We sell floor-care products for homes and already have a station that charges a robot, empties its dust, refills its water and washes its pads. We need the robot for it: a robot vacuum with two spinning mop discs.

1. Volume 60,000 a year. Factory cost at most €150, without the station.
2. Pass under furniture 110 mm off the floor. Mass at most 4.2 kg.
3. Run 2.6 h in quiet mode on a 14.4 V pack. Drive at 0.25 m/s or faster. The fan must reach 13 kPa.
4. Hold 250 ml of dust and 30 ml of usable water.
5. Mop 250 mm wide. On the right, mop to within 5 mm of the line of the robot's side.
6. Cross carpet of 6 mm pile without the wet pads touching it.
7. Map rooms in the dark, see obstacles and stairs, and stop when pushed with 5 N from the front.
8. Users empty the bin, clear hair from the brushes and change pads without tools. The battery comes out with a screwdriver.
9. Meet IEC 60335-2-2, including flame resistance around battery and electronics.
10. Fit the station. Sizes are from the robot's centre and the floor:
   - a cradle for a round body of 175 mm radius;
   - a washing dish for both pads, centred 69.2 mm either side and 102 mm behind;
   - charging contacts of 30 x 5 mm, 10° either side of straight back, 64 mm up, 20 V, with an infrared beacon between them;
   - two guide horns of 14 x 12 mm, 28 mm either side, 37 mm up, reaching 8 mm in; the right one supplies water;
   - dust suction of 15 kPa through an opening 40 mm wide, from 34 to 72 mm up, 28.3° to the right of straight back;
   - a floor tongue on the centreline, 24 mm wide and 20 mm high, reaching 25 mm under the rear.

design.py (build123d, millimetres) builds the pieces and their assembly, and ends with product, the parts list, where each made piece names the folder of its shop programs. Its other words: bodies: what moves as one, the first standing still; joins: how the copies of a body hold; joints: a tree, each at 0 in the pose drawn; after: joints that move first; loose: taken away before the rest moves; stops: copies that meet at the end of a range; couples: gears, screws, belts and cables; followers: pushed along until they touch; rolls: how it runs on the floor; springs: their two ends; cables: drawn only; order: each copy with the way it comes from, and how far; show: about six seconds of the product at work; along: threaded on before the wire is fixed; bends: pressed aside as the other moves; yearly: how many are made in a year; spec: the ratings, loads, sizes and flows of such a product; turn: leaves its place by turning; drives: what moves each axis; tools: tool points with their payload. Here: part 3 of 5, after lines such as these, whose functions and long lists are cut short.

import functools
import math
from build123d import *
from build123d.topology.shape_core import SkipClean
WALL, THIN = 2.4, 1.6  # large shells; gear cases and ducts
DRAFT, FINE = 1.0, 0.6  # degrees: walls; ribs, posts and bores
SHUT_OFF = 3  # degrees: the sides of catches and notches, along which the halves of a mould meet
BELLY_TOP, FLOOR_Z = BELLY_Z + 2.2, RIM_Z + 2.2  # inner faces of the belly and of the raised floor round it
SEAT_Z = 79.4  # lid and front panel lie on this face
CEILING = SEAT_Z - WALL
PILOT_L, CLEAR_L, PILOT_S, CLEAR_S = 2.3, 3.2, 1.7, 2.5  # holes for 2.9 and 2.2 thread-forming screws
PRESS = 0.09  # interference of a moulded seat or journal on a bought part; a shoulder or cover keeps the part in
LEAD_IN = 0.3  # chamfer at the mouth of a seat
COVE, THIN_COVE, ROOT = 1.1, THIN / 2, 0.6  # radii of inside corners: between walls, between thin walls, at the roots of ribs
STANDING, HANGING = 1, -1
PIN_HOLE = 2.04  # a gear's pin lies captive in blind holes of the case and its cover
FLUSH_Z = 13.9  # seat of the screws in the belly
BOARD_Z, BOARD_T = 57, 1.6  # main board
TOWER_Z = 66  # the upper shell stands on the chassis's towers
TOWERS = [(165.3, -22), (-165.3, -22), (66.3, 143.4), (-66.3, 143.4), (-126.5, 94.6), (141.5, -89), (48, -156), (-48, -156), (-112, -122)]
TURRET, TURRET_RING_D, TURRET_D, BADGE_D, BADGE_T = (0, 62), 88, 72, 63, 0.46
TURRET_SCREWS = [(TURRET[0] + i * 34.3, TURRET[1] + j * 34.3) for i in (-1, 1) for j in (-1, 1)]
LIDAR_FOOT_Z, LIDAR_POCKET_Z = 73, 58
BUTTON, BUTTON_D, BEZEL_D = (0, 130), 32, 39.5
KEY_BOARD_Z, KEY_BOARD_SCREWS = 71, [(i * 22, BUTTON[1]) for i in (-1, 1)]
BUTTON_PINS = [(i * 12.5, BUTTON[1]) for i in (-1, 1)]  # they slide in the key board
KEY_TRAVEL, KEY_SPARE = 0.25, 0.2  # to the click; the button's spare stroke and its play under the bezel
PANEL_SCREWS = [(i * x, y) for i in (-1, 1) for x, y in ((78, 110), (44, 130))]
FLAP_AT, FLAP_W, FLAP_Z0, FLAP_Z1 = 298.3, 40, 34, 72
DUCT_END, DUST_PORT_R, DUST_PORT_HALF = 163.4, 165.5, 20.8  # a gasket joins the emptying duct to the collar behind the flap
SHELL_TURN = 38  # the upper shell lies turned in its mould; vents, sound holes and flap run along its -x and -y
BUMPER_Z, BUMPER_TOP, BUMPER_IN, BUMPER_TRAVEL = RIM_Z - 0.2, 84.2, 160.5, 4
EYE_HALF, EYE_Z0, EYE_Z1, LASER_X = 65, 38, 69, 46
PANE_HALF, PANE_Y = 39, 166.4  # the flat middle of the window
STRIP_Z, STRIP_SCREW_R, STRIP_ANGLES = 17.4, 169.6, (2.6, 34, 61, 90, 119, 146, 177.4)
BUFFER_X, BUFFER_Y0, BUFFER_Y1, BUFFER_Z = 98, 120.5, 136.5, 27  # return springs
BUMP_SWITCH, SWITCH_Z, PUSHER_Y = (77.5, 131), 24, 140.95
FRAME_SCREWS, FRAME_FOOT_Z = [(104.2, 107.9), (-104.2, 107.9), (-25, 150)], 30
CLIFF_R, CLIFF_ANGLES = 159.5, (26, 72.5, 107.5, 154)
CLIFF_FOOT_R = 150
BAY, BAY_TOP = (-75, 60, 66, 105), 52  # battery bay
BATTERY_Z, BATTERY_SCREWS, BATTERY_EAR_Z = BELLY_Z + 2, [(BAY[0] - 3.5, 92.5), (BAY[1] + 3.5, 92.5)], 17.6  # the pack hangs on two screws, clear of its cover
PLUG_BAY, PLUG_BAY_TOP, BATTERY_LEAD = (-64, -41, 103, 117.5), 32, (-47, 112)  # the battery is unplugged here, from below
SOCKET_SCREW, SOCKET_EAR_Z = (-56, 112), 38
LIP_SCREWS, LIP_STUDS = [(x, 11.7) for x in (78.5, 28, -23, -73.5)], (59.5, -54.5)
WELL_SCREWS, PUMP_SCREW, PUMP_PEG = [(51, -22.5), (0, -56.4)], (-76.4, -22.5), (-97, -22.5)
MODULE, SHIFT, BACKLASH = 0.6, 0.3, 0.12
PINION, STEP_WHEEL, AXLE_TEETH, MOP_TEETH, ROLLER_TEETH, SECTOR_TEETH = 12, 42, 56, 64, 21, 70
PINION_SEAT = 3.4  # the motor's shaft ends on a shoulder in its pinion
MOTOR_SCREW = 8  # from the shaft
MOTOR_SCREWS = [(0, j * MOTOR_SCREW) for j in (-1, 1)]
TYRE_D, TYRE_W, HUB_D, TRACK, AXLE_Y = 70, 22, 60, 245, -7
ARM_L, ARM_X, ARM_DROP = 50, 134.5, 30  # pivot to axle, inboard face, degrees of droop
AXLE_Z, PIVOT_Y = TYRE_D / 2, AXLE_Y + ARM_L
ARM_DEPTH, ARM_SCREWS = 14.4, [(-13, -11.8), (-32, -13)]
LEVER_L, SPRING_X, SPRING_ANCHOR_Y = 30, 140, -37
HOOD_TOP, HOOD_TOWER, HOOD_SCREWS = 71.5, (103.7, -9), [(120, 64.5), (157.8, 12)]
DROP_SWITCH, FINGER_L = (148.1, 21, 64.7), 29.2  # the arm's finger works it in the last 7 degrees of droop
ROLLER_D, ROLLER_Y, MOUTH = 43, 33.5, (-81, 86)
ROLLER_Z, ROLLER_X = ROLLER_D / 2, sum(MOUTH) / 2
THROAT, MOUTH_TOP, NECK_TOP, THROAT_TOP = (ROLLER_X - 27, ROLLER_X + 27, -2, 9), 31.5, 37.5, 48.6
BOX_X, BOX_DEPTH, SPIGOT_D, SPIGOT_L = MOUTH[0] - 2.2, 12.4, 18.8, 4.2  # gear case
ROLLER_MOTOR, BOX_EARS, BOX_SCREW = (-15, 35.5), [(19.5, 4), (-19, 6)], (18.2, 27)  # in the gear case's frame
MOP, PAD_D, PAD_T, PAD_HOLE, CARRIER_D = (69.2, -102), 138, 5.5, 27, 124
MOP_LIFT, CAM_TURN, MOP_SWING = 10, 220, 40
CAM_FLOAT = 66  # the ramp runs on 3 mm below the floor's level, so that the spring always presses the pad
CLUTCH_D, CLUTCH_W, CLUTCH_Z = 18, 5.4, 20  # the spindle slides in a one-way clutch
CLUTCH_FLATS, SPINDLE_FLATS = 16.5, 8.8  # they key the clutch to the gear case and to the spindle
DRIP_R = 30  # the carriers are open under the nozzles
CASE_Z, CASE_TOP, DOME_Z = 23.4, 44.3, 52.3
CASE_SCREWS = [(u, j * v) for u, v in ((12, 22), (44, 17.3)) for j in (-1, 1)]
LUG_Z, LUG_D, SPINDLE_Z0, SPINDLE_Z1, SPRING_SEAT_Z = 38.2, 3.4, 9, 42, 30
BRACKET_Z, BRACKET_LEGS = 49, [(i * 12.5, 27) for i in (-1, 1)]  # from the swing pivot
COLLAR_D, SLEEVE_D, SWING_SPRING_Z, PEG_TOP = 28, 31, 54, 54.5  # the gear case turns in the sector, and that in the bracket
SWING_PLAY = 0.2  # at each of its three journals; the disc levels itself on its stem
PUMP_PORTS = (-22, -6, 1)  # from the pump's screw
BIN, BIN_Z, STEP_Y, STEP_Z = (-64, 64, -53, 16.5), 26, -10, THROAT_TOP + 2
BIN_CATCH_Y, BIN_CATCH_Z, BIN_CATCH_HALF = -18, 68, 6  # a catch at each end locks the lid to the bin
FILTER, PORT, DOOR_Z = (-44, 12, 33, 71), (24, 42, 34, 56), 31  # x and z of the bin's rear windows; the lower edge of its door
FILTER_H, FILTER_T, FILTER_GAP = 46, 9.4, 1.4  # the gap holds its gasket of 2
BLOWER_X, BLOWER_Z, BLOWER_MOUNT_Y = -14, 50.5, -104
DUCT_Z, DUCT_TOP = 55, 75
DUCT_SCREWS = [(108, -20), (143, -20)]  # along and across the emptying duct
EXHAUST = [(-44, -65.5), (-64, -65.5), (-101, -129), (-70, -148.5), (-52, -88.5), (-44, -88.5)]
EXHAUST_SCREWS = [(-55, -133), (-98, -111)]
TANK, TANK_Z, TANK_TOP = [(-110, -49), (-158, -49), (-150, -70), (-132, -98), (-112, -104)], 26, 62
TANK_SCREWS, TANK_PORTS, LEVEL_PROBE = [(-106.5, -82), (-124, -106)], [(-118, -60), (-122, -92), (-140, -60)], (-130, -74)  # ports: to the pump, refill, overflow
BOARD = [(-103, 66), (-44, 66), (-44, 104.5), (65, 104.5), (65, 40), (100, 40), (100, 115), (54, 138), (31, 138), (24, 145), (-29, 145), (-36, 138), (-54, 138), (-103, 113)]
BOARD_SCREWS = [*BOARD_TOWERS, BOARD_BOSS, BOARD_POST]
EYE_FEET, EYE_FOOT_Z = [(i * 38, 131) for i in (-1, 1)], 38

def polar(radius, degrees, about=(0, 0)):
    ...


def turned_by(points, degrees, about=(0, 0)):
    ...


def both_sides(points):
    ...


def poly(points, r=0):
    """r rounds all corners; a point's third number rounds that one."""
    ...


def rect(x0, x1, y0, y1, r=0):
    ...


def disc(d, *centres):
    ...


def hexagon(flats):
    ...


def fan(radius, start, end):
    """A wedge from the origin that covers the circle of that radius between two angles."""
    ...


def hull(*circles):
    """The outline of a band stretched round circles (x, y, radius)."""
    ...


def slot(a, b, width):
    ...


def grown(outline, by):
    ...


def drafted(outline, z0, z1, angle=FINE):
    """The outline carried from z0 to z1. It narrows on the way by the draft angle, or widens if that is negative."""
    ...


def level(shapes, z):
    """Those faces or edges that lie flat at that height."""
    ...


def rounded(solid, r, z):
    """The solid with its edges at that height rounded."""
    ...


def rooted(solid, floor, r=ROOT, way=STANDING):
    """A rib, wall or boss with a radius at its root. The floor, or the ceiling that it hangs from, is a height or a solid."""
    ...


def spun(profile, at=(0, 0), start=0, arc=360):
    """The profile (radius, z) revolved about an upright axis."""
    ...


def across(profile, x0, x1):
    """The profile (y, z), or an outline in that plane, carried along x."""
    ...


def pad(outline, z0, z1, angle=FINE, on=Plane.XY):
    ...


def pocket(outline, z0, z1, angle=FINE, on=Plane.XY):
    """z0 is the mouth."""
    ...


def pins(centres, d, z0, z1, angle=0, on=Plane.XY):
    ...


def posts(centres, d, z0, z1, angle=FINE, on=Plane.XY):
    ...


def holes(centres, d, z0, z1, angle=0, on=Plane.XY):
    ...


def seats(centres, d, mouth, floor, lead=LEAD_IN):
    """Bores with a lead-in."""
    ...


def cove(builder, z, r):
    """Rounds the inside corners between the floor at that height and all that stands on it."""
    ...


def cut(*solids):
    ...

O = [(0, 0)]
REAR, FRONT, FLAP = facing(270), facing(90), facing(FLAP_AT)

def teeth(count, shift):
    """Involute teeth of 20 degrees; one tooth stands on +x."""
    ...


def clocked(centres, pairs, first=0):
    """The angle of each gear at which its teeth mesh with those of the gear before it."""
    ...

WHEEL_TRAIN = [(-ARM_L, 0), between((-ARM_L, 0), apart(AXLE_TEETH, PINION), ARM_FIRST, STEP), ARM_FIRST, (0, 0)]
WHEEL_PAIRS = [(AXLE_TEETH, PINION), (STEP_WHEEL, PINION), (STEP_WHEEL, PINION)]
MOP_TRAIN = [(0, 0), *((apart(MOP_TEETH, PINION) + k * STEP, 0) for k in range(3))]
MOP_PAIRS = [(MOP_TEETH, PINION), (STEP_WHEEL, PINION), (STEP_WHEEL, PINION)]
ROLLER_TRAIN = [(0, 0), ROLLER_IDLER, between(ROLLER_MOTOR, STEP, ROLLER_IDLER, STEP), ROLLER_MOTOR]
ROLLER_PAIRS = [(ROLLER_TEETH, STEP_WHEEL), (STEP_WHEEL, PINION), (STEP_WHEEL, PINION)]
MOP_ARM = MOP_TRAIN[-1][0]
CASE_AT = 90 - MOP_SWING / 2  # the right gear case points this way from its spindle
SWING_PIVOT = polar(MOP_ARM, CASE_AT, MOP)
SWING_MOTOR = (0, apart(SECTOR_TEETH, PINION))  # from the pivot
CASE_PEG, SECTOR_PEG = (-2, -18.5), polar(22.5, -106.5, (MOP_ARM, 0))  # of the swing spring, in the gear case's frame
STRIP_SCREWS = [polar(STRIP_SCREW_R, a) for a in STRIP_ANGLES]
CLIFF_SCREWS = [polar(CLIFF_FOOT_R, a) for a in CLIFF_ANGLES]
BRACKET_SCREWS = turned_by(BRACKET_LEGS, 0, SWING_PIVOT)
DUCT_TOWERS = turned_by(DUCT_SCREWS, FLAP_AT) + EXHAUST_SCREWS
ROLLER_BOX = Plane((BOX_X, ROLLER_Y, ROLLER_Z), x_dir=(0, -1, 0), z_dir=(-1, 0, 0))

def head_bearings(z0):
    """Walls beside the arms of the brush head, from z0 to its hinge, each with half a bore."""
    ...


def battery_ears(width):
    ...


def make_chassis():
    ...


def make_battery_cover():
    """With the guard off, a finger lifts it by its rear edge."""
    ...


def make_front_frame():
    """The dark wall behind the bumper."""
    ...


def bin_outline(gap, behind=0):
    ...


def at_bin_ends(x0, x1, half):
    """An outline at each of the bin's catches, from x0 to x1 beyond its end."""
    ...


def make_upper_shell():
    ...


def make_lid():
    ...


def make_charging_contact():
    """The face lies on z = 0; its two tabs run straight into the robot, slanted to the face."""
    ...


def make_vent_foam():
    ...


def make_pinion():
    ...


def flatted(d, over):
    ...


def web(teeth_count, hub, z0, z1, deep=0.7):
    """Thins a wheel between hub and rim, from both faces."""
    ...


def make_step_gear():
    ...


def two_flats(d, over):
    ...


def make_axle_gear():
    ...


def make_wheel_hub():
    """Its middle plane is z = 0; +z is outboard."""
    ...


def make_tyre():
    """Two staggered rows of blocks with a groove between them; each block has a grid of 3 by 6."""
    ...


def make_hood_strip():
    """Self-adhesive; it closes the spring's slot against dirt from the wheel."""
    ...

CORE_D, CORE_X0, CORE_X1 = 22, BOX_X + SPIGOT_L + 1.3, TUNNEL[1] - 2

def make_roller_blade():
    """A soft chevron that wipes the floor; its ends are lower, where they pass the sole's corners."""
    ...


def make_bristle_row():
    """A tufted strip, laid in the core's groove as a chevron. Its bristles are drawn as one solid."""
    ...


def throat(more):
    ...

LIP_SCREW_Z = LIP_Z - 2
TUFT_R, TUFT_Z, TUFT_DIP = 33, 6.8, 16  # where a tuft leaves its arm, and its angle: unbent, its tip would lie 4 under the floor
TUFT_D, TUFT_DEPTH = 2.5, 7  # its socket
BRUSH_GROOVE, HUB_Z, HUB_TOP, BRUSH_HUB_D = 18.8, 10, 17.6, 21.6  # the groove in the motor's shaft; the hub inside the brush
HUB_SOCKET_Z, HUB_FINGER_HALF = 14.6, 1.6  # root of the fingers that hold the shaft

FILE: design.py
BRUSH_CREST_Z, BRUSH_ARM_SIDE = 10.5, [(11.5, 9.4), (17, 9.2), *(polar(2.1, way - TUFT_DIP, (TUFT_R, TUFT_Z)) for way in (-90, 90)), (18, 12.8), (11.5, 13)]
TUFT_SOCKET = Plane((TUFT_R, 0, TUFT_Z), x_dir=(0, 1, 0), z_dir=(math.cos(math.radians(TUFT_DIP)), 0, -math.sin(math.radians(TUFT_DIP))))


def hub_outline(more):
    """Three notches in the hub's rim drive the soft brush."""
    return disc(BRUSH_HUB_D + 2 * more) - disc(3 - 2 * more, *(polar(BRUSH_HUB_D / 2 + 0.4, 120 * k) for k in range(3)))


@functools.cache
def side_brush_body():
    """The soft brush without the sockets of its tufts. Its arms fold over sills and cables."""
    arm = (Plane.XZ * drafted(poly(BRUSH_ARM_SIDE), -5, 5, 0)) & drafted(poly([(9, -3.9), (TUFT_R + 1, -2.5), (TUFT_R + 1, 2.5), (9, 3.9)]), 0, 14)
    with BuildPart() as brush:
        add(spun([(0, 7.6), (2.15, 7.6), (2.15, 7.9), (2.65, 7.9), (2.65, 7.6), (5.5, 7.65), (5.5, 7.95), (6, 7.95), (6, 7.7), (6.5, 7.7), (10.5, 8.3), (12.4, 9.2), (13, BRUSH_CREST_Z), (12.9, HUB_TOP), (0, HUB_TOP)]))
        add([Rot(0, 0, 120 * k) * arm for k in range(3)])
        pocket(hub_outline(-0.15), HUB_TOP, HUB_Z)
        holes(O, 9, HUB_Z, HUB_Z - 0.6)  # clears the hub's gate
    return brush.part


def make_side_brush_hub():
    """The shaft's flat drives it, and two fingers snap into the shaft's groove; a pull of about 25 N takes it off."""
    socket, barb = HUB_SOCKET_Z, 1.6
    finger = [(2.04, socket), (3.05, socket), (2.95, BRUSH_GROOVE + 1.5), (2.35, BRUSH_GROOVE + 1.5), (barb, BRUSH_GROOVE + 0.1), (barb, BRUSH_GROOVE - 0.25), (2.04, BRUSH_GROOVE - 0.69)]
    with BuildPart() as hub:
        pad(hub_outline(0), HUB_TOP, HUB_Z)
        pocket(disc(BRUSH_HUB_D - 4.4), HUB_TOP, HUB_Z + 1.4)
        posts(O, 7.6, HUB_Z + 1, socket)
        pocket(flatted(4.08, 3.58), socket, HUB_Z, 0)
        add(spun(finger, start=90) & drafted(rect(-5, 5, -HUB_FINGER_HALF, HUB_FINGER_HALF), socket, BRUSH_GROOVE + 2, SHUT_OFF))
    return hub.part


def make_side_brush():
    with BuildPart() as brush:
        add(side_brush_body())
        for k in range(3):
            cut(*(Rot(0, 0, 120 * k) * socket for socket in pins(O, TUFT_D, 0, -TUFT_DEPTH, on=TUFT_SOCKET)))
    return brush.part


def make_tuft():
    """Nylon bristles, set slanting down and bent up by the floor, and drawn as one solid."""
    with BuildPart() as tuft:
        for x, y, z, way, wide, high in ((TUFT_R + 0.7, 0, TUFT_Z - 0.2, 0, 4, 2.6), (42, -1, 4.2, -12, 4.4, 2.2), (56, -6, 1.6, -26, 5, 2), (70, -15, 0.8, -38, 6, 1.6)):
            with BuildSketch(Plane((x, y, z), x_dir=(*polar(1, way + 90), 0), z_dir=(*polar(1, way), 0))):
                Ellipse(wide / 2, high / 2)
        loft()
        posts(O, TUFT_D - 0.06, 0.7 - TUFT_DEPTH, 1.3, 0, TUFT_SOCKET)
    return tuft.part


# ---------------------------------------------------------------- mops
# The gear case's own frame: origin under the spindle, x toward the motor and the swing pivot.

def case_outline(more):
    spindle, _, first, motor = MOP_TRAIN
    return hull((*spindle, 20.3 + more), (*first, 13.7 + more), (*motor, 12 + more))


def case_ears(d):
    return [slot(p, (p[0], p[1] * 0.8), d) for p in CASE_SCREWS]


def make_mop_case():
    _, second, first, motor = MOP_TRAIN
    floor = CASE_Z + THIN
    with BuildPart() as case:
        pad(case_outline(THIN + 0.2) + case_ears(5.6), CASE_Z, CASE_TOP)
        pocket(case_outline(0.2), CASE_TOP, floor)
        add([spun([(0, CLUTCH_Z - 1), (10.4, CLUTCH_Z - 1), (10.5, floor), (13.9, floor), (13.8, 32), (0, 32)]),
             *pins([second], 5.4, floor, 32.2, FINE), *pins([first], 6, floor, 36, FINE), *pins([motor], 12.6, floor, 31.8, FINE), *pins([motor], 6, 31, 37.4, FINE)])
        cove(case, floor, THIN_COVE)
        seats(O, 24 - PRESS, 32, 27)
        holes(O, 21.2, 27, CLUTCH_Z + CLUTCH_W)
        seats(O, CLUTCH_D - PRESS, CLUTCH_Z + CLUTCH_W, CLUTCH_Z)
        flat, top = (CLUTCH_FLATS - PRESS) / 2, CLUTCH_Z + CLUTCH_W - 2 * LEAD_IN
        add([across([(j * flat, CLUTCH_Z), (j * flat, top), (j * (flat + 1), top + 2 * LEAD_IN), (j * (flat + 1), CLUTCH_Z)], -3.8, 3.8) for j in (-1, 1)])
        for centre, mouth in ((second, 32.2), (first, 36)):
            seats([centre], PIN_HOLE, mouth, 29)
        cut(*pins(O, 15, CLUTCH_Z - 1, CLUTCH_Z), *pins([first], 3.15, CASE_Z, 27.4), *pins([motor], 9 + SWING_PLAY, CASE_Z, 30, FINE), *pins([motor], PILOT_L, 29, 38), *pins(CASE_SCREWS, PILOT_S, CASE_TOP, floor),
            *pins(CASE_SCREWS, 3.1, CASE_Z, CASE_TOP - 4.8, FINE))
    return case.part


def spring_peg(place, z):
    """The spring's hook lies round its neck, under a screw's head."""
    posts([place], 5, z, SWING_SPRING_Z - 0.35)
    posts([place], 2.9, SWING_SPRING_Z - 0.35, PEG_TOP)
    holes([place], PILOT_S + 0.05, PEG_TOP, PEG_TOP - 7.2, FINE)


def make_mop_case_lid():
    """Collar, dog and peg serve the swing; on the left they are idle."""
    _, second, first, motor = MOP_TRAIN
    top = CASE_TOP + THIN
    with BuildPart() as lid:
        pad(case_outline(THIN) + case_ears(5.2), CASE_TOP, top, 0)
        pad(rect(MOP_ARM - 22.5, MOP_ARM - 18, 2, 5), top, BRACKET_Z - 0.4)
        spring_peg(CASE_PEG, top)
        add([*pins(O, 22, top, DOME_Z + THIN, FINE), *pins([motor], COLLAR_D, top, BRACKET_Z + 2.6), *pins([second], 5, CASE_TOP, 39.8, FINE), *pins([first], 5, CASE_TOP, 43.6),
             drafted(case_outline(0.05) - case_outline(-0.9), CASE_TOP, CASE_TOP - 0.6, 0)])
        cut(*pins(O, 18.4, CASE_TOP - 1, DOME_Z, FINE), *pins([motor], 25, 53, top, FINE), *pins([motor], 6.3, CASE_TOP, top), *pins([(motor[0], j * MOTOR_SCREW) for j in (-1, 1)], 2.2, CASE_TOP, top),
            *pins(CASE_SCREWS, CLEAR_S, CASE_TOP, top))
        for centre, mouth in ((second, 39.8), (first, 43.6)):
            seats([centre], PIN_HOLE, mouth, 45)
    return lid.part


@functools.cache
def make_right_lift_cam():
    """Run forward, its stop drives the spindle's lug. Run backward, its ramp raises the lug, since the one-way clutch then keeps the spindle from turning."""
    top, foot, rise = DOME_Z - 0.2, LUG_Z - LUG_D / 2 - 0.14, MOP_LIFT / CAM_TURN
    start, end = -CAM_FLOAT - 24, CAM_TURN + 24
    with BuildPart() as cam:
        pad(teeth(MOP_TEETH, -SHIFT), 32.6, 36, 0)
        web(MOP_TEETH, 19, 32.6, 36)
        add(spun([(0, 27), (7.5 - LEAD_IN, 27), (7.5 + PRESS / 2, 27 + LEAD_IN), (7.5 + PRESS / 2, 32), (8.7, 32), (8.7, 32.6), (9, 32.6), (9, 36), (8.75, top), (0, top)]))
        section = Plane.XZ * poly([(4, 0), (7.3, 0), (7.66, 22), (4, 22)])
        way = Edge.make_helix(360 * rise, (end - start) * rise, 6)
        track = Pos(0, 0, foot + start * rise) * Rot(0, 0, start) * Solid.sweep(section.face(), way, is_frenet=True)
        stop = drafted(Rot(0, 0, -CAM_FLOAT) * rect(0, 13, -13, -LUG_D / 2) & (Rot(0, 0, CAM_TURN - 270) * rect(LUG_D / 2, 13, -13, 0)), 31.5, top + 1)
        cut(track - stop, spun([(0, 26), (5.15, 26), (5.15, 29), (5.4, top + 1), (0, top + 1)]))
    return cam.part


def make_left_lift_cam():
    return mirror(make_right_lift_cam(), Plane.XZ)


def make_mop_spindle():
    with BuildPart() as spindle:
        add(spun([(0, SPINDLE_Z0), (4.78, SPINDLE_Z0), (5.05, LUG_Z), (5, SPINDLE_Z1), (0, SPINDLE_Z1)]))
        cut(*(drafted(rect(-6, 6, j * (SPINDLE_FLATS / 2 - 0.2), j * 7), SPINDLE_Z0, 29, 0.55) for j in (-1, 1)))  # the flats slide in the clutch
        add(across(disc(LUG_D, (0, LUG_Z)), 4, 6.9))
        cut(drafted(hexagon(6.5), SPINDLE_Z0, 26.4), *pins(O, 4.9, 26, 28), *pins(O, 6 - PRESS, 27, SPRING_SEAT_Z), *pins(O, 6.7, SPINDLE_Z1, SPRING_SEAT_Z, FINE))  # the magnet lies on a lip, under the spring
    return spindle.part


LATTICE_BAYS, STEM_TOP, PAD_TUFTS = 36, 24.6, 60


def make_mop_carrier():
    r, z, top = CARRIER_D / 2, PAD_T + 0.5, 10.4
    inner, step = r - 8.5, 360 / LATTICE_BAYS
    with BuildPart() as carrier:
        add(spun([(0, z), (r, z), (r - 0.1, top), (inner - 2, top), (inner - 5, z + 2.8), (13, z + 2.8), (12.9, 12.8), (11, 12.8), (10.9, z + 2.2), (0, z + 2.2)]))
        outward = poly([polar(r - 1.4, -step * 0.36), polar(r - 1.4, step * 0.36), polar(inner + 1.9, 0)])
        inward = poly([polar(inner, step * 0.14), polar(inner, step * 0.86), polar(r - 3.2, step / 2)])
        cut(*(Rot(0, 0, k * step) * drafted(bay, top + 0.1, z + 1.6, 0) for k in range(LATTICE_BAYS) for bay in (outward, inward)))
        pad(hexagon(6.2), z + 2, STEM_TOP)
        holes(O, PILOT_L + 0.1, STEM_TOP, z + 2.2, FINE)
        # Water drips between twelve spokes on to the pad; a dam turns back what the spokes fling outward
        add(spun([(DRIP_R + 4.7, z + 2), (DRIP_R + 6.2, z + 2), (DRIP_R + 6.1, top), (DRIP_R + 4.75, top)]))
        pocket(disc(2 * DRIP_R + 9) - disc(2 * DRIP_R - 8) - [Rot(0, 0, 30 * k) * rect(-40, 40, -1.2, 1.2) for k in range(6)], top, z)
    return carrier.part


def make_hook_tape():
    with BuildPart() as tape:
        pad(disc(CARRIER_D - 6) - disc(72), 0, 0.5, 0)
    return tape.part


def make_mop_pad():
    with BuildSketch() as outline:
        with BuildLine():
            for k in range(PAD_TUFTS):  # the pile's tufts round the edge
                ThreePointArc(*(polar(PAD_D / 2 - 1.1 * abs(j), (k + j / 2) * 360 / PAD_TUFTS) for j in (-1, 0, 1)))
        make_face()
    with BuildPart() as cloth:
        pad(outline.sketch - disc(PAD_HOLE), 0, PAD_T, 0)
    return cloth.part


def make_swing_sector():
    """Its origin is under the swing pivot. Its finger pushes the gear case home; its spring draws the case out, and yields to a knock."""
    foot, top = CASE_TOP + THIN + 0.1, BRACKET_Z - 0.2
    peg = (SECTOR_PEG[0] - MOP_ARM, SECTOR_PEG[1])
    with BuildPart() as sector:
        pad(disc(34) + rect(-22.5, 0, -2, 2) + slot((0, 0), peg, 5.2), foot, top, 0)
        pad(teeth(SECTOR_TEETH, -SHIFT) & fan(30, -33.4, 33.4), CASE_TOP - 0.7, top - 1.4, 0)
        posts(O, SLEEVE_D, top, BRACKET_Z + 2.6, 0)
        spring_peg(peg, top)
        holes(O, COLLAR_D + SWING_PLAY, CASE_TOP - 1, BRACKET_Z + 3)
    return sector.part


def make_swing_bracket():
    """Its origin is under the swing pivot."""
    top = BRACKET_Z + THIN
    with BuildPart() as bracket:
        pad(hull((0, 0, SLEEVE_D / 2 + 3), *((*p, 5.6) for p in BRACKET_LEGS)), BRACKET_Z, top, 0)
        posts(BRACKET_LEGS, 9.6, BRACKET_Z, 26)
        cut(*pins(BRACKET_LEGS, 6.6, top, 28, FINE), *pins(BRACKET_LEGS, CLEAR_L, 25, 29), *pins(O, SLEEVE_D + SWING_PLAY, BRACKET_Z, top), *pins([SWING_MOTOR], 4.2, BRACKET_Z, top), *pins([(i * 4.5, SWING_MOTOR[1]) for i in (-1, 1)], 1.8, BRACKET_Z, top))
    return bracket.part


# ---------------------------------------------------------------- bin, ducts and tank

def stepped(outline, floor, gap, z, r, step_r):
    """The shape of a tub whose floor steps up to z over the roller's throat. r rounds its edges, and step_r the corner under the step."""
    tub = drafted(outline, CEILING, floor) - across([(STEP_Y + gap - 0.3, 0), (STEP_Y + gap + 0.45, z, step_r), (30, z), (30, 0)], -80, 80)
    return tub.fillet(r, tub.edges() - level(tub.edges(), CEILING))


def rear_face(top_y, z):
    """y of a rear wall of the bin or its well at that height."""
    return top_y + (CEILING - z) * math.tan(math.radians(FINE))


def window(x0, x1, z0, z1, more=0):
    return rect(x0 - more, x1 + more, z0 - more, z1 + more, 3 + more)


def door(more=0, higher=0):
    """The outline of the bin's emptying door."""
    return rect(PORT[0] - 1.5 - more, PORT[1] + 1.5 + more, DOOR_Z - more / 2, PORT[3] + 1.5 + more + higher, 2 + more)


WELL_Y, WELL_Z = BIN[2] - 2, BIN_Z - 2  # inner rear face at the top, underside of the floor
BIN_TOP = SEAT_Z - 0.1  # the robot's lid holds the bin down on the throat's gasket


@functools.cache
def bin_well_body():
    """The well without its rear windows."""
    inner = 0.9
    with BuildPart() as well:
        add([stepped(bin_outline(2.6, 1.2), WELL_Z, 2.4, THROAT_TOP - 1.8, inner + 1.8, inner), *(drafted(niche, CEILING, BIN_CATCH_Z - 6.4) for niche in at_bin_ends(1, 4.8, 11.2)), *head_bearings(WELL_Z + 1)])
        cut(*(drafted(niche, CEILING, BIN_CATCH_Z - 4.8) for niche in at_bin_ends(0, 3.2, 9.6)))  # too close for the lid's catches to open
        ribs = [rect(i * 45 - 1, i * 45 + 1, BIN[3] + 0.1, BIN[3] + 2) for i in (-1, 1)]  # they press the bin back on its gasket
        cut(stepped(bin_outline(0.8, 1.2), BIN_Z, 0.6, THROAT_TOP, inner, inner + 1.8) - [drafted(rib, CEILING, BIN_Z, -FINE) for rib in ribs])
        cut(across([(BIN[3] - 0.1, CEILING), (BIN[3] - 0.1, CEILING - 8), (BIN[3] + 0.75, CEILING)], -50, 50))
        posts(WELL_SCREWS, 6.4, BIN_Z, 15.6)
        cut(*pins(WELL_SCREWS, PILOT_L, 15, WELL_Z + 0.6), drafted(throat(0), THROAT_TOP - 2, THROAT_TOP + 0.1, 0))
    return well.part


def make_bin_well():
    with BuildPart() as well:
        add(bin_well_body())
        pocket(door(1) + disc(26, (BLOWER_X, BLOWER_Z)), 60, 52, 0, REAR)
    return well.part


@functools.cache
def bin_body():
    """The bin without its rear windows."""
    floor, middle = BIN_Z + THIN, (PORT[0] + PORT[1]) / 2
    lip = rear_face(BIN[2] + THIN, floor) + FILTER_GAP + FILTER_T + 0.05
    with BuildPart() as tub:
        add([stepped(bin_outline(0), BIN_Z, 0, STEP_Z, THIN_COVE + THIN, THIN_COVE), *(drafted(ledge, CEILING, BIN_CATCH_Z) for ledge in at_bin_ends(-1, 1.1, 8))])
        cut(stepped(bin_outline(-THIN), floor, -THIN, STEP_Z + THIN, THIN_COVE, THIN_COVE + THIN))
        pocket(throat(0), STEP_Z - 1, STEP_Z + 2, 0)
        for x, i in ((FILTER[0] - 3, -1), (FILTER[1] + 3, 1)):  # the filter slides down between two channels, which press it on its gasket
            pad(poly([(x - i * 0.5, -52), (x + i * 1.6, -52), (x + i * 1.6, lip + 2.1), (x - i * 3, lip + 2.1), (x - i * 3, lip), (x - i * 0.5, lip)]), BIN_Z + 1, 66, 0.55)
            flank = tub.faces().sort_by_distance((x + i * 1.6, -45, 45))[0].edges()
            fillet([edge for edge in flank if edge.center().Z < 65 and edge.center().Y < lip], ROOT)
        pad(rect(middle - 4.8, middle + 4.8, -51.5, -46) - rect(middle - 3.1, middle + 3.1, -52, -47.7), BIN_Z + 1, 31.5)  # for the door's magnet
        cut(drafted(bin_outline(-THIN), CEILING, floor) & drafted(rect(middle - 1.8, middle + 1.8, -52, -49), floor, 31.5, 0))  # its edge clears the rounded corner
    return tub.part


def make_bin():
    with BuildPart() as tub:
        add(bin_body())
        pocket(window(*FILTER) + window(*PORT), 56, 50, 0, REAR)
    return tub.part

def make_bin_lid():
    """Two square-edged catches lock it to the bin, so that its grips lift the whole bin; out of the well, a thumb flicks them open."""
    grips, cups, top = [rect(i * 16 - 8, i * 16 + 8, -31, -7, 5) for i in (0.7, 2.3)], CEILING - 11, BIN_Z + THIN + FILTER_H + 0.1
    face = rear_face(BIN[2] + THIN, top) + FILTER_GAP + FILTER_T + 0.1
    catch = [(1.2, CEILING), (1.3, BIN_CATCH_Z - 0.05), (0.3, BIN_CATCH_Z - 0.05), (0.3, BIN_CATCH_Z - 0.6), (1.6, BIN_CATCH_Z - 3.6), (2.55, BIN_CATCH_Z - 3.6), (2.7, CEILING)]
    with BuildPart() as lid:
        pad(bin_outline(0) + at_bin_ends(-1, 2.7, 9), CEILING, BIN_TOP, 0)
        cut(*(drafted(opening, CEILING, BIN_TOP, 0) for opening in at_bin_ends(-0.5, 1.2, 6.8)))
        add([Plane.XZ * drafted(poly([(i * (BIN[1] + x), z) for x, z in catch]), 0, 40, 0) & drafted(width, CEILING, 60, SHUT_OFF) for i, width in zip((-1, 1), at_bin_ends(-2, 5, BIN_CATCH_HALF))])
        pad(bin_outline(-THIN - 2) - bin_outline(-THIN - 3.4), CEILING, CEILING - 3.2, 0)
        add([rooted(rounded(drafted(grown(grip, THIN), CEILING + 0.1, cups, 3), THIN_COVE + THIN, cups), CEILING, THIN_COVE, HANGING) for grip in grips])
        for x in (FILTER[0] + 10, FILTER[1] - 16):  # two ribs hold the filter down, and wedge its top back on the gasket
            add(across([(-46.6, CEILING), (-46.5, top), (face, top), (face + 0.05, top - 1.5), (face + 1.2, top - 4), (face + 2.6, top - 4), (face + 4, CEILING)], x - 2, x + 2) & drafted(rect(x - 0.8, x + 0.8, -50, -30), CEILING, 60))
        cut(*(rounded(drafted(grip, BIN_TOP, cups + THIN, 3), THIN_COVE, cups + THIN) for grip in grips))
    return lid.part


def make_bin_seal():
    """Squeezed by a third between the lid's lip and the bin."""
    with BuildPart() as seal:
        pad(bin_outline(1 - THIN) - bin_outline(-THIN - 2), 0, 3, 0)
    return seal.part


def make_bin_flap():
    """The door's seal and, above it, its hinge."""
    with BuildPart() as flap:
        pad(door(0, 6.5), 0, 0.5, 0)
    return flap.part


DOOR_T = 0.46


def make_bin_door():
    """Spans the port and lies on the bin's wall all round. A magnet keeps it shut; the station's suction, 6 N, swings it open."""
    with BuildPart() as plate:
        pad(door(), 0, DOOR_T, 0)
    return plate.part


def make_inlet_flap():
    """Bonded along its front edge. The air lifts it; at rest it keeps the dust in."""
    x0, x1, y0, y1 = THROAT
    with BuildPart() as flap:
        pad(rect(x0 - 2, x1 + 2, y0 - 2, y1 + 5, 2), 0, 0.8, 0)
    return flap.part


def make_filter_gasket():
    with BuildPart() as gasket:
        pad(rect(FILTER[0] - 2.3, FILTER[1] + 2.3, BIN_Z + THIN + 2, BIN_Z + THIN + FILTER_H, 1) - window(*FILTER), 0, 2, 0)
    return gasket.part


def make_well_gasket():
    """Narrow, and of soft foam, so that the bin slides out with about 15 N."""
    with BuildPart() as gasket:
        pad(window(*FILTER, 3) + door(4, 6.5) + rect(FILTER[1] + 1, PORT[0] - 3, 45, 49) - window(*FILTER) - door(1, 6.5), 0, 3, 0)
    return gasket.part


def make_throat_gasket():
    with BuildPart() as gasket:
        pad(throat(5) - throat(0), 0, 3, 0)
    return gasket.part


def duct_plan(more):
    """The emptying duct in its own frame, x along it."""
    side = [(45, 13 + more), (148 - more / 3, 13 + more), (161 - more / 3, DUST_PORT_HALF + more), (DUCT_END + 0.25, DUST_PORT_HALF + more)]
    return poly(side + [(x, -y) for x, y in side[::-1]])


def behind_well(z0, z1):
    """All that lies behind the bin's well, in the emptying duct's frame."""
    y = rear_face(WELL_Y - 1.9, z0)
    return Rot(0, 0, -FLAP_AT) * drafted(rect(-50, 150, -200, y), z0, z1)


DUCT_FLOOR = [(40, 28.4), (75.5, 28.4), (91.5, 46.6), (95, 49.4), (104.4, DUCT_Z), (153.4, DUCT_Z), (161.2, 31.8), (175, 31.8)]


def over_line(line):
    """All that lies above a line (x, z) along the emptying duct."""
    return Plane.XZ * drafted(poly(line + [(175, 90), (40, 90)]), -30, 30, 0)


def make_emptying_duct():
    with BuildPart() as duct:
        add(drafted(duct_plan(2.5), 28, DUCT_TOP) & over_line(DUCT_FLOOR) & behind_well(28, DUCT_TOP))
        add([drafted(slot(p, (p[0], -14), 6.4), DUCT_Z, DUCT_Z + 8) for p in DUCT_SCREWS])
        inside = [(40, 30.2), (74.7, 30.2), (90.3, 48), (94, 51), (103.9, DUCT_Z + 1.8), (154.7, DUCT_Z + 1.8), (162.5, 33.6), (175, 33.6)]
        room = drafted(duct_plan(0) + rect(162, 172, -DUST_PORT_HALF, DUST_PORT_HALF), DUCT_TOP, 28) & over_line(inside)
        sides = [edge for edge in room.edges() if edge.center().Z < DUCT_TOP - 1 and abs(edge.center().Y) > 1 and abs((edge % 0).X) > 0.1]
        cut(room.fillet(THIN_COVE, sides), *pins(DUCT_SCREWS, PILOT_L, DUCT_Z, DUCT_Z + 8))
    return duct.part


def make_emptying_duct_lid():
    with BuildPart() as lid:
        add(drafted(duct_plan(2) & rect(0, DUCT_END - 0.2, -30, 30), DUCT_TOP, DUCT_TOP + THIN, 0) & behind_well(DUCT_TOP, DUCT_TOP + THIN))
        pad(rect(80, 144, -12.9, 12.9) - rect(79, 145, -11.7, 11.7), DUCT_TOP, DUCT_TOP - 1.5, 0)
    return lid.part


def make_exhaust_duct():
    mouths = [poly([(-48, -67.7), (-40, -67.7), (-40, -86.3), (-48, -86.3)]), poly([(-97.1, -126.8), (-100.3, -131.9), (-72.7, -149.3), (-71.1, -143.2)])]
    with BuildPart() as duct:
        pad(poly(EXHAUST), DUCT_Z, DUCT_TOP)
        add([drafted(slot(p, q, 6.4), DUCT_Z, DUCT_Z + 8, DRAFT) for p, q in zip(EXHAUST_SCREWS, ((-65, -130), (-91, -115)))])
        cut(*(rounded(drafted(room, DUCT_TOP, DUCT_Z + THIN), THIN_COVE, DUCT_Z + THIN) for room in (grown(poly(EXHAUST), -2.1), *mouths)), *pins(EXHAUST_SCREWS, PILOT_L + 0.1, DUCT_Z, DUCT_Z + 8, DRAFT))
    return duct.part


def make_exhaust_duct_lid():
    with BuildPart() as lid:
        pad(grown(poly(EXHAUST), -0.2), DUCT_TOP, DUCT_TOP + THIN, 0)
        pad((grown(poly(EXHAUST), -2.2) - grown(poly(EXHAUST), -3.4)) & rect(-110, -50, -122, -60), DUCT_TOP, DUCT_TOP - 1.5, 0)
    return lid.part


def make_blower_boot():
    with BuildPart() as boot:
        add(spun([(12.3, 0), (17, 0), (17, 1.5), (15, 2.5), (15, 7), (17, 8), (17, 9.7), (12.3, 9.7)]))
    return boot.part


def make_blower_mount():
    with BuildPart() as ring:
        add(spun([(18.9, -7), (21.3, -7), (22, -6), (22, -2.8), (24.5, -2.8), (24.5, 2.8), (22, 2.8), (22, 6), (21.3, 7), (18.9, 7)]))
    return ring.part


def make_tank():
    with BuildPart() as tank:
        pad(poly(TANK, 5), TANK_Z, TANK_TOP)
        add([drafted(slot(p, q, 6.4), TANK_Z, TANK_Z + 8) for p, q in zip(TANK_SCREWS, ((-112, -82), (-122, -100)))])
        cut(rounded(drafted(grown(poly(TANK, 5), -2), TANK_TOP, TANK_Z + THIN), COVE, TANK_Z + THIN), *pins(TANK_SCREWS, PILOT_L, TANK_Z, TANK_Z + 8))
    return tank.part


def make_tank_lid():
    outline = poly(TANK, 5)
    with BuildPart() as lid:
        pad(grown(outline, -0.3), TANK_TOP, TANK_TOP + THIN, 0)
        add([drafted(grown(outline, -2.1) - grown(outline, -3.3), TANK_TOP, TANK_TOP - 2, 0), *pins(TANK_PORTS, 6, TANK_TOP, TANK_TOP - 3, DRAFT)])
        cut(*pins(TANK_PORTS, 3.2, TANK_TOP + 2, TANK_TOP - 4, DRAFT), *pins([LEVEL_PROBE], 6.1, TANK_TOP - 1, TANK_TOP + 2))  # three tubes and the probe are sealed in
    return lid.part


# ---------------------------------------------------------------- boards

KEY_BOARD = (-27, 27, BUTTON[1] - 13, BUTTON[1] + 13)


def make_main_board():
    with BuildPart() as board:
        pad(poly(BOARD, 1) - disc(2.7, *BOARD_SCREWS), 0, BOARD_T, 0)
    return board.part


def make_key_board():
    with BuildPart() as board:
        pad(rect(*KEY_BOARD, 1) - disc(2.7, *KEY_BOARD_SCREWS) - disc(2.3, *BUTTON_PINS), 0, BOARD_T, 0)
    return board.part


# ---------------------------------------------------------------- bought parts

def pan_head(d, head, high, length, point):
    r = d / 2
    tip = [(0.2, -length), (r, 0.8 * d - length)] if point else [(r * 0.77, -length), (r, 0.12 * d - length)]
    with BuildPart() as screw:
        add(spun([(0, -length), *tip, (r, 0), (head / 2, 0), (head / 2, high * 0.55), (head / 3, high), (0, high)]))
        pocket(rect(-head / 4, head / 4, -d / 9, d / 9) + rect(-d / 9, d / 9, -head / 4, head / 4), high, high * 0.4, 0)
    return screw.part


def make_ring(bore, outside, width):
    with BuildPart() as ring:
        pad(disc(outside) - disc(bore) if bore else disc(outside), 0, width, 0)
    return ring.part


def make_clip():
    with BuildPart() as clip:
        pad(disc(7) - disc(3.2) - rect(0, 4, -1.3, 1.3), 0, 0.6, 0)
    return clip.part


def make_pin(d, length):
    r = d / 2
    with BuildPart() as pin:
        add(spun([(0, 0), (r * 0.9, 0), (r, 0.15 * d), (r, length - 0.15 * d), (r * 0.9, length), (0, length)]))
    return pin.part


def make_clutch_shell():
    with BuildPart() as shell:
        pad(two_flats(CLUTCH_D, CLUTCH_FLATS) - disc(13.1), 0, CLUTCH_W, 0)
    return shell.part


def make_clutch_hub():
    """The inner ring of the one-way clutch. It runs free while the mop scrubs, and locks the other way."""
    with BuildPart() as hub:
        pad(disc(13) - two_flats(10.15, SPINDLE_FLATS + 0.2), 0, CLUTCH_W, 0)
    return hub.part


def make_level_probe():
    """Its short pin feels a full tank, and its two long ones an empty one."""
    with BuildPart() as probe:
        add([spun([(0, -2), (3, -2), (3, THIN), (4.5, THIN), (4.5, THIN + 3), (0, THIN + 3)]), *pins([(i * 1.8, -0.6) for i in (-1, 1)], 1, -2, TANK_Z + 4 - TANK_TOP), *pins([(0, 1.8)], 1, -2, -5)])
    return probe.part


def make_motor(d, length, boss, boss_high, shaft, thread, tail):
    """A brushed motor's can. Its face is z = 0 and its shaft points to +z; its terminals are bent over to the length of the tail."""
    r = d / 2
    with BuildPart() as can:
        add(spun([(0, -length), (r - 0.6, -length), (r, 0.6 - length), (r, -0.8), (r - 0.8, 0), (boss / 2, 0), (boss / 2, boss_high), (0, boss_high)]))
        add([drafted(rect(-0.3, 0.3, j * (r - 5), j * (r - 3)), -length, -length - tail, 0) for j in (-1, 1)])
        cut(*pins(O, shaft + 0.06, 2, 2 - length), *pins([(i * MOTOR_SCREW, 0) for i in (-1, 1)], thread, 0, -3))
    return can.part


def make_wheel_motor():
    """With a magnet disc and a Hall board under its end cap."""
    with BuildPart() as motor:
        add(make_motor(24.4, 30.8, 6.2, 1.5, 2, 2, 2))
        posts(O, 23, -30.8, -34.8, 0)
    return motor.part


def make_shaft(d, inside, outside, over=0):
    with BuildPart() as shaft:
        posts(O, d, -inside, outside, 0)
        if over:
            pocket(rect(-d, d, over - d / 2, d), outside, 2, 0)
    return shaft.part


def make_brush_shaft():
    groove = FLOOR_Z - BRUSH_GROOVE
    with BuildPart() as shaft:
        add(spun([(0, -11.9), (2, -11.9), (2, groove - 0.9), (1.5, groove - 0.9), (1.5, groove + 0.65), (2, groove + 0.65), (2, 12.4), (1.6, 12.8), (0, 12.8)]))
        pocket(rect(-4, 4, 1.5, 4), 12.8, 8.2, 0)
    return shaft.part


def make_brush_motor():
    with BuildPart() as motor:
        add(spun([(0, -50), (11.6, -50), (12.2, -49.4), (12.2, -19.2), (12.5, -19), (12.5, 0), (3.5, 0), (3.5, 2.2), (0, 2.2)]))
        add([drafted(rect(-0.3, 0.3, j * 7, j * 9), -50, -52, 0) for j in (-1, 1)])
        cut(*pins(O, 4.06, 3, -12), *pins([(i * 8.5, 0) for i in (-1, 1)], 3, 0, -4.5))
    return motor.part


def make_swing_motor():
    """Its terminals are bent over."""
    with BuildPart() as motor:
        add([drafted(rect(-6, 6, -5, 5), 0, -9, 0), drafted(two_flats(12, 10), -9, -24, 0), *pins(O, 4, 0, 0.8), *pins([(i * 4, 0) for i in (-1, 1)], 1, -24, -25.2)])
        cut(*pins(O, 3.06, 1, -7), *pins([(i * 4.5, 0) for i in (-1, 1)], 1.6, 0, -2))
    return motor.part


def make_blower():
    """Its axis is z and its inlet looks to -z; the outlet looks to -x."""
    with BuildPart() as blower:
        add([spun([(0, 0), (13, 0), (13, 6.2), (22, 6.2), (24, 8.2), (24, 26.2), (22, 28.2), (19, 28.2), (19, 56), (17, 58), (0, 58)]), drafted(rect(-29.8, 0, 6.4, 24), 8.2, 26.2, 0)])
        cut(spun([(0, 0), (11.5, 0), (11.5, 9.4), (22.5, 9.4), (22.5, 25), (1.55, 25), (1.55, 45), (0, 45)]), drafted(rect(-34, 0, 7.9, 22.5), 9.4, 25, 0))
    return blower.part


def make_impeller():
    with BuildPart() as wheel:
        add([spun([(0, 16), (4, 17), (8, 23), (20, 23), (20, 24.5), (1.5, 24.5), (1.5, 44.9), (0, 44.9)]), *(Rot(0, 0, 40 * k) * drafted(poly([(8, -3), (19.5, 3), (19.2, 3.8), (7.6, -2.3)]), 12, 23.5, 0) for k in range(9))])
    return wheel.part


def make_lidar_base():
    """Its origin is under the scanner's axis. The belt motor stands in the lobe."""
    feet = turned_by(TURRET_SCREWS, 0, (-TURRET[0], -TURRET[1]))
    with BuildPart() as base:
        add([drafted(hull((0, 0, 34), (44, 0, 13)), 64, 78.6, 0), *pins([(44, 0)], 24.4, 61, 64), *(drafted(slot((x * 0.6, y * 0.6), (x, y), 6), LIDAR_FOOT_Z, LIDAR_FOOT_Z + 2, 0) for x, y in feet)])
        cut(*pins(O, 40.1, 79, 70), *pins(feet, CLEAR_S, 72, 76))
    return base.part


def make_lidar_head():
    with BuildPart() as head:
        add(spun([(0, 70.05), (20, 70.05), (20, 79), (31.5, 79), (31.5, 93), (29, 96), (0, 96)]))
        holes([(i * 9, 87) for i in (-1, 1)], 6, 33, 27, on=FRONT)  # laser and receiver
    return head.part


def make_camera_module():
    """A camera between two line lasers."""
    with BuildPart() as module:
        add([drafted(disc(324) - disc(303) & rect(-54, 54, 0, PANE_Y - THIN - BUMPER_TRAVEL - 0.8), EYE_FOOT_Z, 67.5, 0), *(drafted(slot(p, (p[0], 149), 7.5), EYE_FOOT_Z, EYE_FOOT_Z + 2, 0) for p in EYE_FEET)])
        cut(*pins([(x, 54) for x in (-LASER_X, 0, LASER_X)], 7, 170, 153.5, on=FRONT), *pins(EYE_FEET, CLEAR_L, EYE_FOOT_Z, EYE_FOOT_Z + 3))
    return module.part


def make_cliff_sensor():
    """On +x, at its distance from the body's axis."""
    with BuildPart() as sensor:
        add([drafted(rect(CLIFF_R - 4.4, CLIFF_R + 4, -11.9, 11.9, 2), 14.5, FLOOR_Z + 2, 0), drafted(slot((CLIFF_FOOT_R, 0), (CLIFF_R - 3, 0), 6), FLOOR_Z, FLOOR_Z + 2, 0)])
        cut(drafted(rect(CLIFF_R - 3.4, CLIFF_R + 3, -10.9, 10.9, 1.2), 14.5, 14.9, 0), *pins([(CLIFF_FOOT_R, 0)], CLEAR_S, 20, 30))
    return sensor.part


def make_carpet_sensor():
    with BuildPart() as sensor:
        add(spun([(0, 15), (6.4, 15), (6.4, 24), (7.1, 24), (7.1, 26), (0, 26)]))
    return sensor.part


def make_dock_receiver():
    with BuildPart() as receiver:
        add(spun([(0, 0), (3.2, 0), (3.2, 3), (2.55, 3), (2.55, 6), (0, 6)]))
    return receiver.part


def make_speaker():
    with BuildPart() as speaker:
        add(spun([(0, 0), (6, 0), (6, 1.5), (14, 1.5), (14, 5), (12.8, 5), (4, 3.4), (0, 4)]))
    return speaker.part


def make_lift_sensor():
    with BuildPart() as sensor:
        pad(rect(-1.5, 1.5, -2, 2), 0, 1.5, 0)
    return sensor.part


def make_key_switch():
    with BuildPart() as case:
        pad(rect(-3, 3, -3, 3, 0.5), 0, 3.5, 0)
        holes(O, 3.56, 3.5, 1 - KEY_TRAVEL)
    return case.part


def make_battery():
    """Eight 18650 cells, two by two in section, in a holder with a screw lug at each end."""
    x0, x1, y0, y1 = BAY
    with BuildPart() as pack:
        add(across(rect(y0 + 1, y1 - 1, BATTERY_Z, BATTERY_Z + 37, 9), x0 + 1, x1 - 1))
        add([drafted(ear, BATTERY_EAR_Z - 2, BATTERY_EAR_Z, 0) for ear in battery_ears(6.6)])
        holes(BATTERY_SCREWS, CLEAR_L, BATTERY_EAR_Z - 2, BATTERY_EAR_Z)
    return pack.part


def make_battery_socket():
    """Goes in from above, with its lead, and is screwed down by its lug. The battery's plug enters from -x."""
    lug, foot = (SOCKET_SCREW[0] - BATTERY_LEAD[0], 0), SOCKET_EAR_Z - PLUG_BAY_TOP
    with BuildPart() as socket:
        add([drafted(rect(-4.5, 4.5, -4, 4, 0.5), -14, foot + 1.5, 0), drafted(slot(lug, (-3, 0), 5.4), foot, foot + 1.5, 0)])
        cut(across(rect(-3, 3, -12.5, -3), -4.5, -3), *pins([lug], CLEAR_S, foot, foot + 1.5))
    return socket.part


def make_battery_pad():
    with BuildPart() as foam:
        pad(rect(-15, 15, -7, 7, 2), 0, 3, 0)
    return foam.part


def make_filter():
    width, height = FILTER[1] - FILTER[0] + 4.6, FILTER_H
    with BuildPart() as element:
        pad(rect(-width / 2, width / 2, 0, FILTER_T), 0, height, 0)
        cut(*(drafted(poly([(k * 4 - 1.6, y), (k * 4 + 1.6, y), (k * 4, FILTER_T - y + (1.5 if y > 0 else -1.5))]), 5.4, height - 3, 0) for y, ks in ((FILTER_T + 0.1, range(-6, 7)), (-0.1, [k + 0.5 for k in range(-6, 6)])) for k in ks))
    return element.part


def make_pump():
    """Its origin is at its screw; the inlet and the two outlets look up."""
    peg = (PUMP_PEG[0] - PUMP_SCREW[0], 0)
    with BuildPart() as pump:
        add([drafted(rect(-27, 4.5, -6.5, 5.5, 2), 0, 15, 0), *pins([(x, 0) for x in PUMP_PORTS], 2.6, 15, 19)])
        cut(*pins(O, PILOT_L, 0, 8), *pins([peg], 2.6, 0, 3.5))
    return pump.part


def make_refill_valve():
    with BuildPart() as valve:
        add(spun([(2.42, 0), (4, 0), (4, 9), (1.4, 10), (1.4, 14), (0.8, 14), (0.8, 6), (2.42, 5.5)]))
    return valve.part


SWITCH_HINGE, SWITCH_FREE, SWITCH_TRAVEL = (-5.4, 5.3), 22.5, 20  # the lever's angle at rest and its stroke; it trips in the first third


def make_switch_case():
    """Lies on z = 0, its origin between the mounting holes, its lever toward +y."""
    with BuildPart() as case:
        add([drafted(rect(-6.4, 6.4, -1.5, 5), 0, 5.8, 0), *(drafted(rect(x - 0.25, x + 0.25, -5, -1.4), 2.3, 3.5, 0) for x in (-5.08, 0, 5.08))])
        cut(*pins([(i * 3.25, 0) for i in (-1, 1)], 2, 0, 5.8), *pins([SWITCH_HINGE], 1.3, 1.2, 4.6))
    return case.part


def make_switch_lever():
    """Its origin is on its hinge."""
    with BuildPart() as lever:
        pad(disc(1.2) + rect(0, 10.8, -0.15, 0.15), 1.3, 4.5, 0)
    return lever.part


# ---------------------------------------------------------------- where the pieces stand

SIDES = {"right": 1, "left": -1}
FLIP = Rot(180, 0, 0)


def at(points, z, turn=0):
    return [Pos(*p, z) * Rot(0, 0, turn) for p in points]


def under(points, z, turn=0):
    return [place * FLIP for place in at(points, z, turn)]


def outboard(i, x, y, z):
    """A frame on side i whose z points outboard and whose y points up."""
    return Plane((i * x, y, z), x_dir=(0, i, 0), z_dir=(i, 0, 0)).location


def sided(i, points):
    return [(i * x, y) for x, y in points]


def on_rear_wall(top_y):
    """A frame on a drafted rear wall of the bin or its well: y is the height, z points rearward."""
    return Pos(0, rear_face(top_y, 0), 0) * Rot(FINE, 0, 0) * REAR.location


ARMS = [outboard(i, ARM_X, PIVOT_Y, AXLE_Z) for i in (1, -1)]
WHEELS = [outboard(i, TRACK / 2, AXLE_Y, AXLE_Z) for i in (1, -1)]
CASES = [Pos(*MOP) * Rot(0, 0, CASE_AT), Pos(-MOP[0], MOP[1]) * Rot(0, 0, 180 - CASE_AT)]
BOX = ROLLER_BOX.location
ROLLER = Pos((CORE_X0 + CORE_X1) / 2, ROLLER_Y, ROLLER_Z) * Rot(-91, 0, 0)
ROLLER_BEARINGS = [outboard(1, CORE_X1 - 5, ROLLER_Y, ROLLER_Z), BOX * Pos(0, 0, -SPIGOT_L)]
IN_BIN = on_rear_wall(BIN[2] + THIN)  # on the inside of the bin's rear wall
FILTER_AT = IN_BIN * Pos((FILTER[0] + FILTER[1]) / 2, BIN_Z + THIN, -FILTER_GAP) * Rot(-90, 0, 0)
BLOWER = REAR.location * Pos(BLOWER_X, BLOWER_Z, 59.8)
BUMP_SWITCHES = [Pos(*BUMP_SWITCH, SWITCH_Z), Pos(-BUMP_SWITCH[0], BUMP_SWITCH[1], SWITCH_Z + 5.8) * Rot(0, 180, 0)]
DROP_SWITCHES = [Plane((i * DROP_SWITCH[0] - 2.9, *DROP_SWITCH[1:]), x_dir=(0, 0, -1), z_dir=(1, 0, 0)).location for i in (1, -1)]
SWING_MOTOR_AT = (SWING_PIVOT[0], SWING_PIVOT[1] + SWING_MOTOR[1])
SWING_TURN = clocked([SWING_PIVOT, SWING_MOTOR_AT], [(SECTOR_TEETH, PINION)], CASE_AT)[1]
SPRING_Z, SPRING_Y0, SPRING_Y1 = AXLE_Z + LEVER_L, SPRING_ANCHOR_Y - 2.4, PIVOT_Y + 2.4  # its hooks lie round the pegs of hood and arm
SWING_PULL = CASES[0] * Plane((*CASE_PEG, SWING_SPRING_Z), x_dir=(CASE_PEG[1] - SECTOR_PEG[1], SECTOR_PEG[0] - CASE_PEG[0], 0), z_dir=(SECTOR_PEG[0] - CASE_PEG[0], SECTOR_PEG[1] - CASE_PEG[1], 0)).location * Pos(0, 0, -1.75)
# wire, outside, coils, free and fitted length
WHEEL_SPRING = (0.8, 7, 52, 54, SPRING_Y1 - SPRING_Y0)  # 10.4 N: the robot still settles on its arms' stops while the mops press
MOP_SPRING = (0.45, 6, 9, 33.6, DOME_Z - SPRING_SEAT_Z)  # with the disc's weight, 3.4 N on the floor
SWING_SPRING = (0.7, 6, 33, 33.5, math.dist(CASE_PEG, SECTOR_PEG) + 3.5)  # 0.22 N m, three times the pad's drag
BUMPER_SPRING = (0.45, 6, 8, 19, BUFFER_Y1 - BUFFER_Y0)


def make_spring(wire, outside, coils, free, fitted):
    return make_ring(outside - 2 * wire, outside, fitted)


def make_hooked_spring(wire, outside, coils, free, fitted):
    r = (outside - wire) / 2
    with BuildPart() as spring:
        pad(disc(outside) - disc(outside - 2 * wire), 2 * r - wire / 2, fitted - 2 * r + wire / 2, 0)
        for end, inward in ((0, r), (fitted, -r)):
            with BuildLine(Plane.XZ) as hook:
                ThreePointArc((r, end + inward), (0, end), (-r, end + inward))
                Line((-r, end + inward), (-r, end + 2 * inward))
            with BuildSketch(Plane((r, 0, end + inward))):
                Circle(wire / 2 - 0.01)
            sweep(path=hook.line)
        add(drafted(disc(2 * outside), 0, fitted, 0), mode=Mode.INTERSECT)  # the fitted length runs to the middle of each hook's wire
    return spring.part


def make_wheel_spring():
    return make_hooked_spring(*WHEEL_SPRING)


def make_swing_spring():
    return make_hooked_spring(*SWING_SPRING)


def make_mop_spring():
    return make_spring(*MOP_SPRING)


def make_bumper_spring():
    return make_spring(*BUMPER_SPRING)


def geared(frame, train, pairs, k, z, flipped=False):
    """The place of gear k of a train."""
    place = frame * Pos(*train[k], z) * Rot(0, 0, clocked(train, pairs)[k])
    return place * FLIP if flipped else place


def in_arms(k, z):
    return [geared(arm, sided(i, WHEEL_TRAIN), WHEEL_PAIRS, k, z) for i, arm in zip((1, -1), ARMS)]


def in_cases(k, z):
    return [geared(case, MOP_TRAIN, MOP_PAIRS, k, z, True) for case in CASES]


def in_box(k, z, flipped=False):
    return geared(BOX, ROLLER_TRAIN, ROLLER_PAIRS, k, z, flipped)


def within(frame, places):
    return [frame * place for place in places]


# Each kind of screw, by what it holds. Thread-forming screws lock themselves; the machine screws have a thread-locking patch.
FASTENERS = {
    "Large screw": {"shell": under(TOWERS, TOWER_Z - 2), "ducts": under(DUCT_TOWERS, DUCT_Z - 2), "tank": under(TANK_SCREWS, TANK_Z - 2), "hood towers": under(both_sides([HOOD_TOWER]), AXLE_Z - 2),
                    "hoods": at(both_sides(HOOD_SCREWS), AXLE_Z + 2.2), "bracket": at(BRACKET_SCREWS, 28), "frame": at(FRAME_SCREWS, FRAME_FOOT_Z + 2.2), "camera": at(EYE_FEET, EYE_FOOT_Z + 2),
                    "battery": under(BATTERY_SCREWS, BATTERY_EAR_Z - 2), "well": under(WELL_SCREWS, FLUSH_Z), "left mop": under(sided(-1, [SWING_PIVOT]), 28), **{f"{side} wheel": within(wheel, under(O, -8.6)) for side, wheel in zip(SIDES, WHEELS)}},
    "Small screw": {"socket": at([SOCKET_SCREW], SOCKET_EAR_Z + 1.5), "cliff": at(CLIFF_SCREWS, FLOOR_Z + 2), "keys": under(KEY_BOARD_SCREWS, KEY_BOARD_Z), "panel": under(PANEL_SCREWS, 71.4),
                    "strip": under(STRIP_SCREWS, STRIP_Z + 1.7), "lip": under(LIP_SCREWS, LIP_SCREW_Z), "box": within(BOX, at(BOX_EARS + [BOX_SCREW], BOX_DEPTH + THIN)),
                    **{f"{side} arm": within(arm, at(sided(i, ARM_SCREWS), 13.6)) for (side, i), arm in zip(SIDES.items(), ARMS)},
                    **{f"{side} case": within(case, at(CASE_SCREWS, CASE_TOP + THIN)) for side, case in zip(SIDES, CASES)},
                    "board": at(BOARD_SCREWS, BOARD_Z + BOARD_T), "case peg": within(CASES[0], at([CASE_PEG], PEG_TOP)), "sector peg": within(CASES[0], at([SECTOR_PEG], PEG_TOP))},
    "Motor screw": {**{f"{side} arm": within(arm, at(MOTOR_SCREWS, THIN)) for side, arm in zip(SIDES, ARMS)},
                    **{f"{side} case": within(case * Pos(MOP_ARM, 0), under(MOTOR_SCREWS, CASE_TOP)) for side, case in zip(SIDES, CASES)}},
}


def fasteners(kind):
    return [place for places in FASTENERS[kind].values() for place in places]


def screws(kind, holds):
    """The names of the screws of that kind that hold this."""
    uses = [use for use, places in FASTENERS[kind].items() for _ in places]
    return [f"{kind}-{k}" for k, use in enumerate(uses, 1) if use == holds]


if __name__ == "__main__":
    large_screw, keeper, pump_screw = (pan_head(2.9, 5.5, 2.4, length, True) for length in (9.5, 6.5, 16))
    small_screw, turret_screw = (pan_head(2.2, 4.2, 1.8, length, True) for length in (6.5, 9.5))

    motor_screw, roller_motor_screw, brush_screw, swing_screw = pan_head(2, 4, 1.6, 4, False), pan_head(2.5, 5, 2.1, 4, False), pan_head(3, 5.6, 2.4, 6, False), pan_head(1.6, 3.2, 1.3, 3, False)
    magnet, foam, contact, cliff_sensor, tuft, bristles = make_ring(0, 6, 3), make_vent_foam(), make_charging_contact(), make_cliff_sensor(), make_tuft(), make_bristle_row()
    pinion, step_gear, axle_gear, hub, tyre, wheel_motor, wheel_spring = make_pinion(), make_step_gear(), make_axle_gear(), make_wheel_hub(), make_tyre(), make_wheel_motor(), make_wheel_spring()
    motor_shaft, arm_pin, case_pin, box_pin = make_shaft(2, 20, 2.1 + PINION_SEAT), make_pin(2, 14), make_pin(2, 16), make_pin(2, 14)
    inner_ring, outer_ring, mop_inner_ring, mop_outer_ring = make_ring(8, 10.6, 5), make_ring(10.7, 16, 5), make_ring(15, 17.9, 5), make_ring(18, 24, 5)
    mop_case, mop_lid, mop_motor, spindle, clutch_hub, mop_spring = make_mop_case(), make_mop_case_lid(), make_motor(24.2, 26.8, 6.2, 1.5, 2, 2, 2), make_mop_spindle(), make_clutch_hub(), make_mop_spring()
    carrier, tape, mop_pad, hall_sensor = make_mop_carrier(), make_hook_tape(), make_mop_pad(), make_lift_sensor()
    clutch, small_magnet, blade, hood_strip = make_clutch_shell(), make_ring(0, 3, 2), make_roller_blade(), make_hood_strip()
    switch_case, switch_lever, key, plunger, bumper_spring = make_switch_case(), make_switch_lever(), make_key_switch(), make_ring(0, 3.5, 4), make_bumper_spring()
    assembly = Compound(children=[
        make_chassis(),  # Chassis-1
        Rot(0, 0, SHELL_TURN) * make_upper_shell(),  # Upper shell-1
        make_front_frame(),  # Front frame-1
        make_battery_cover(),  # Battery cover-1
        make_lid(),  # Lid-1
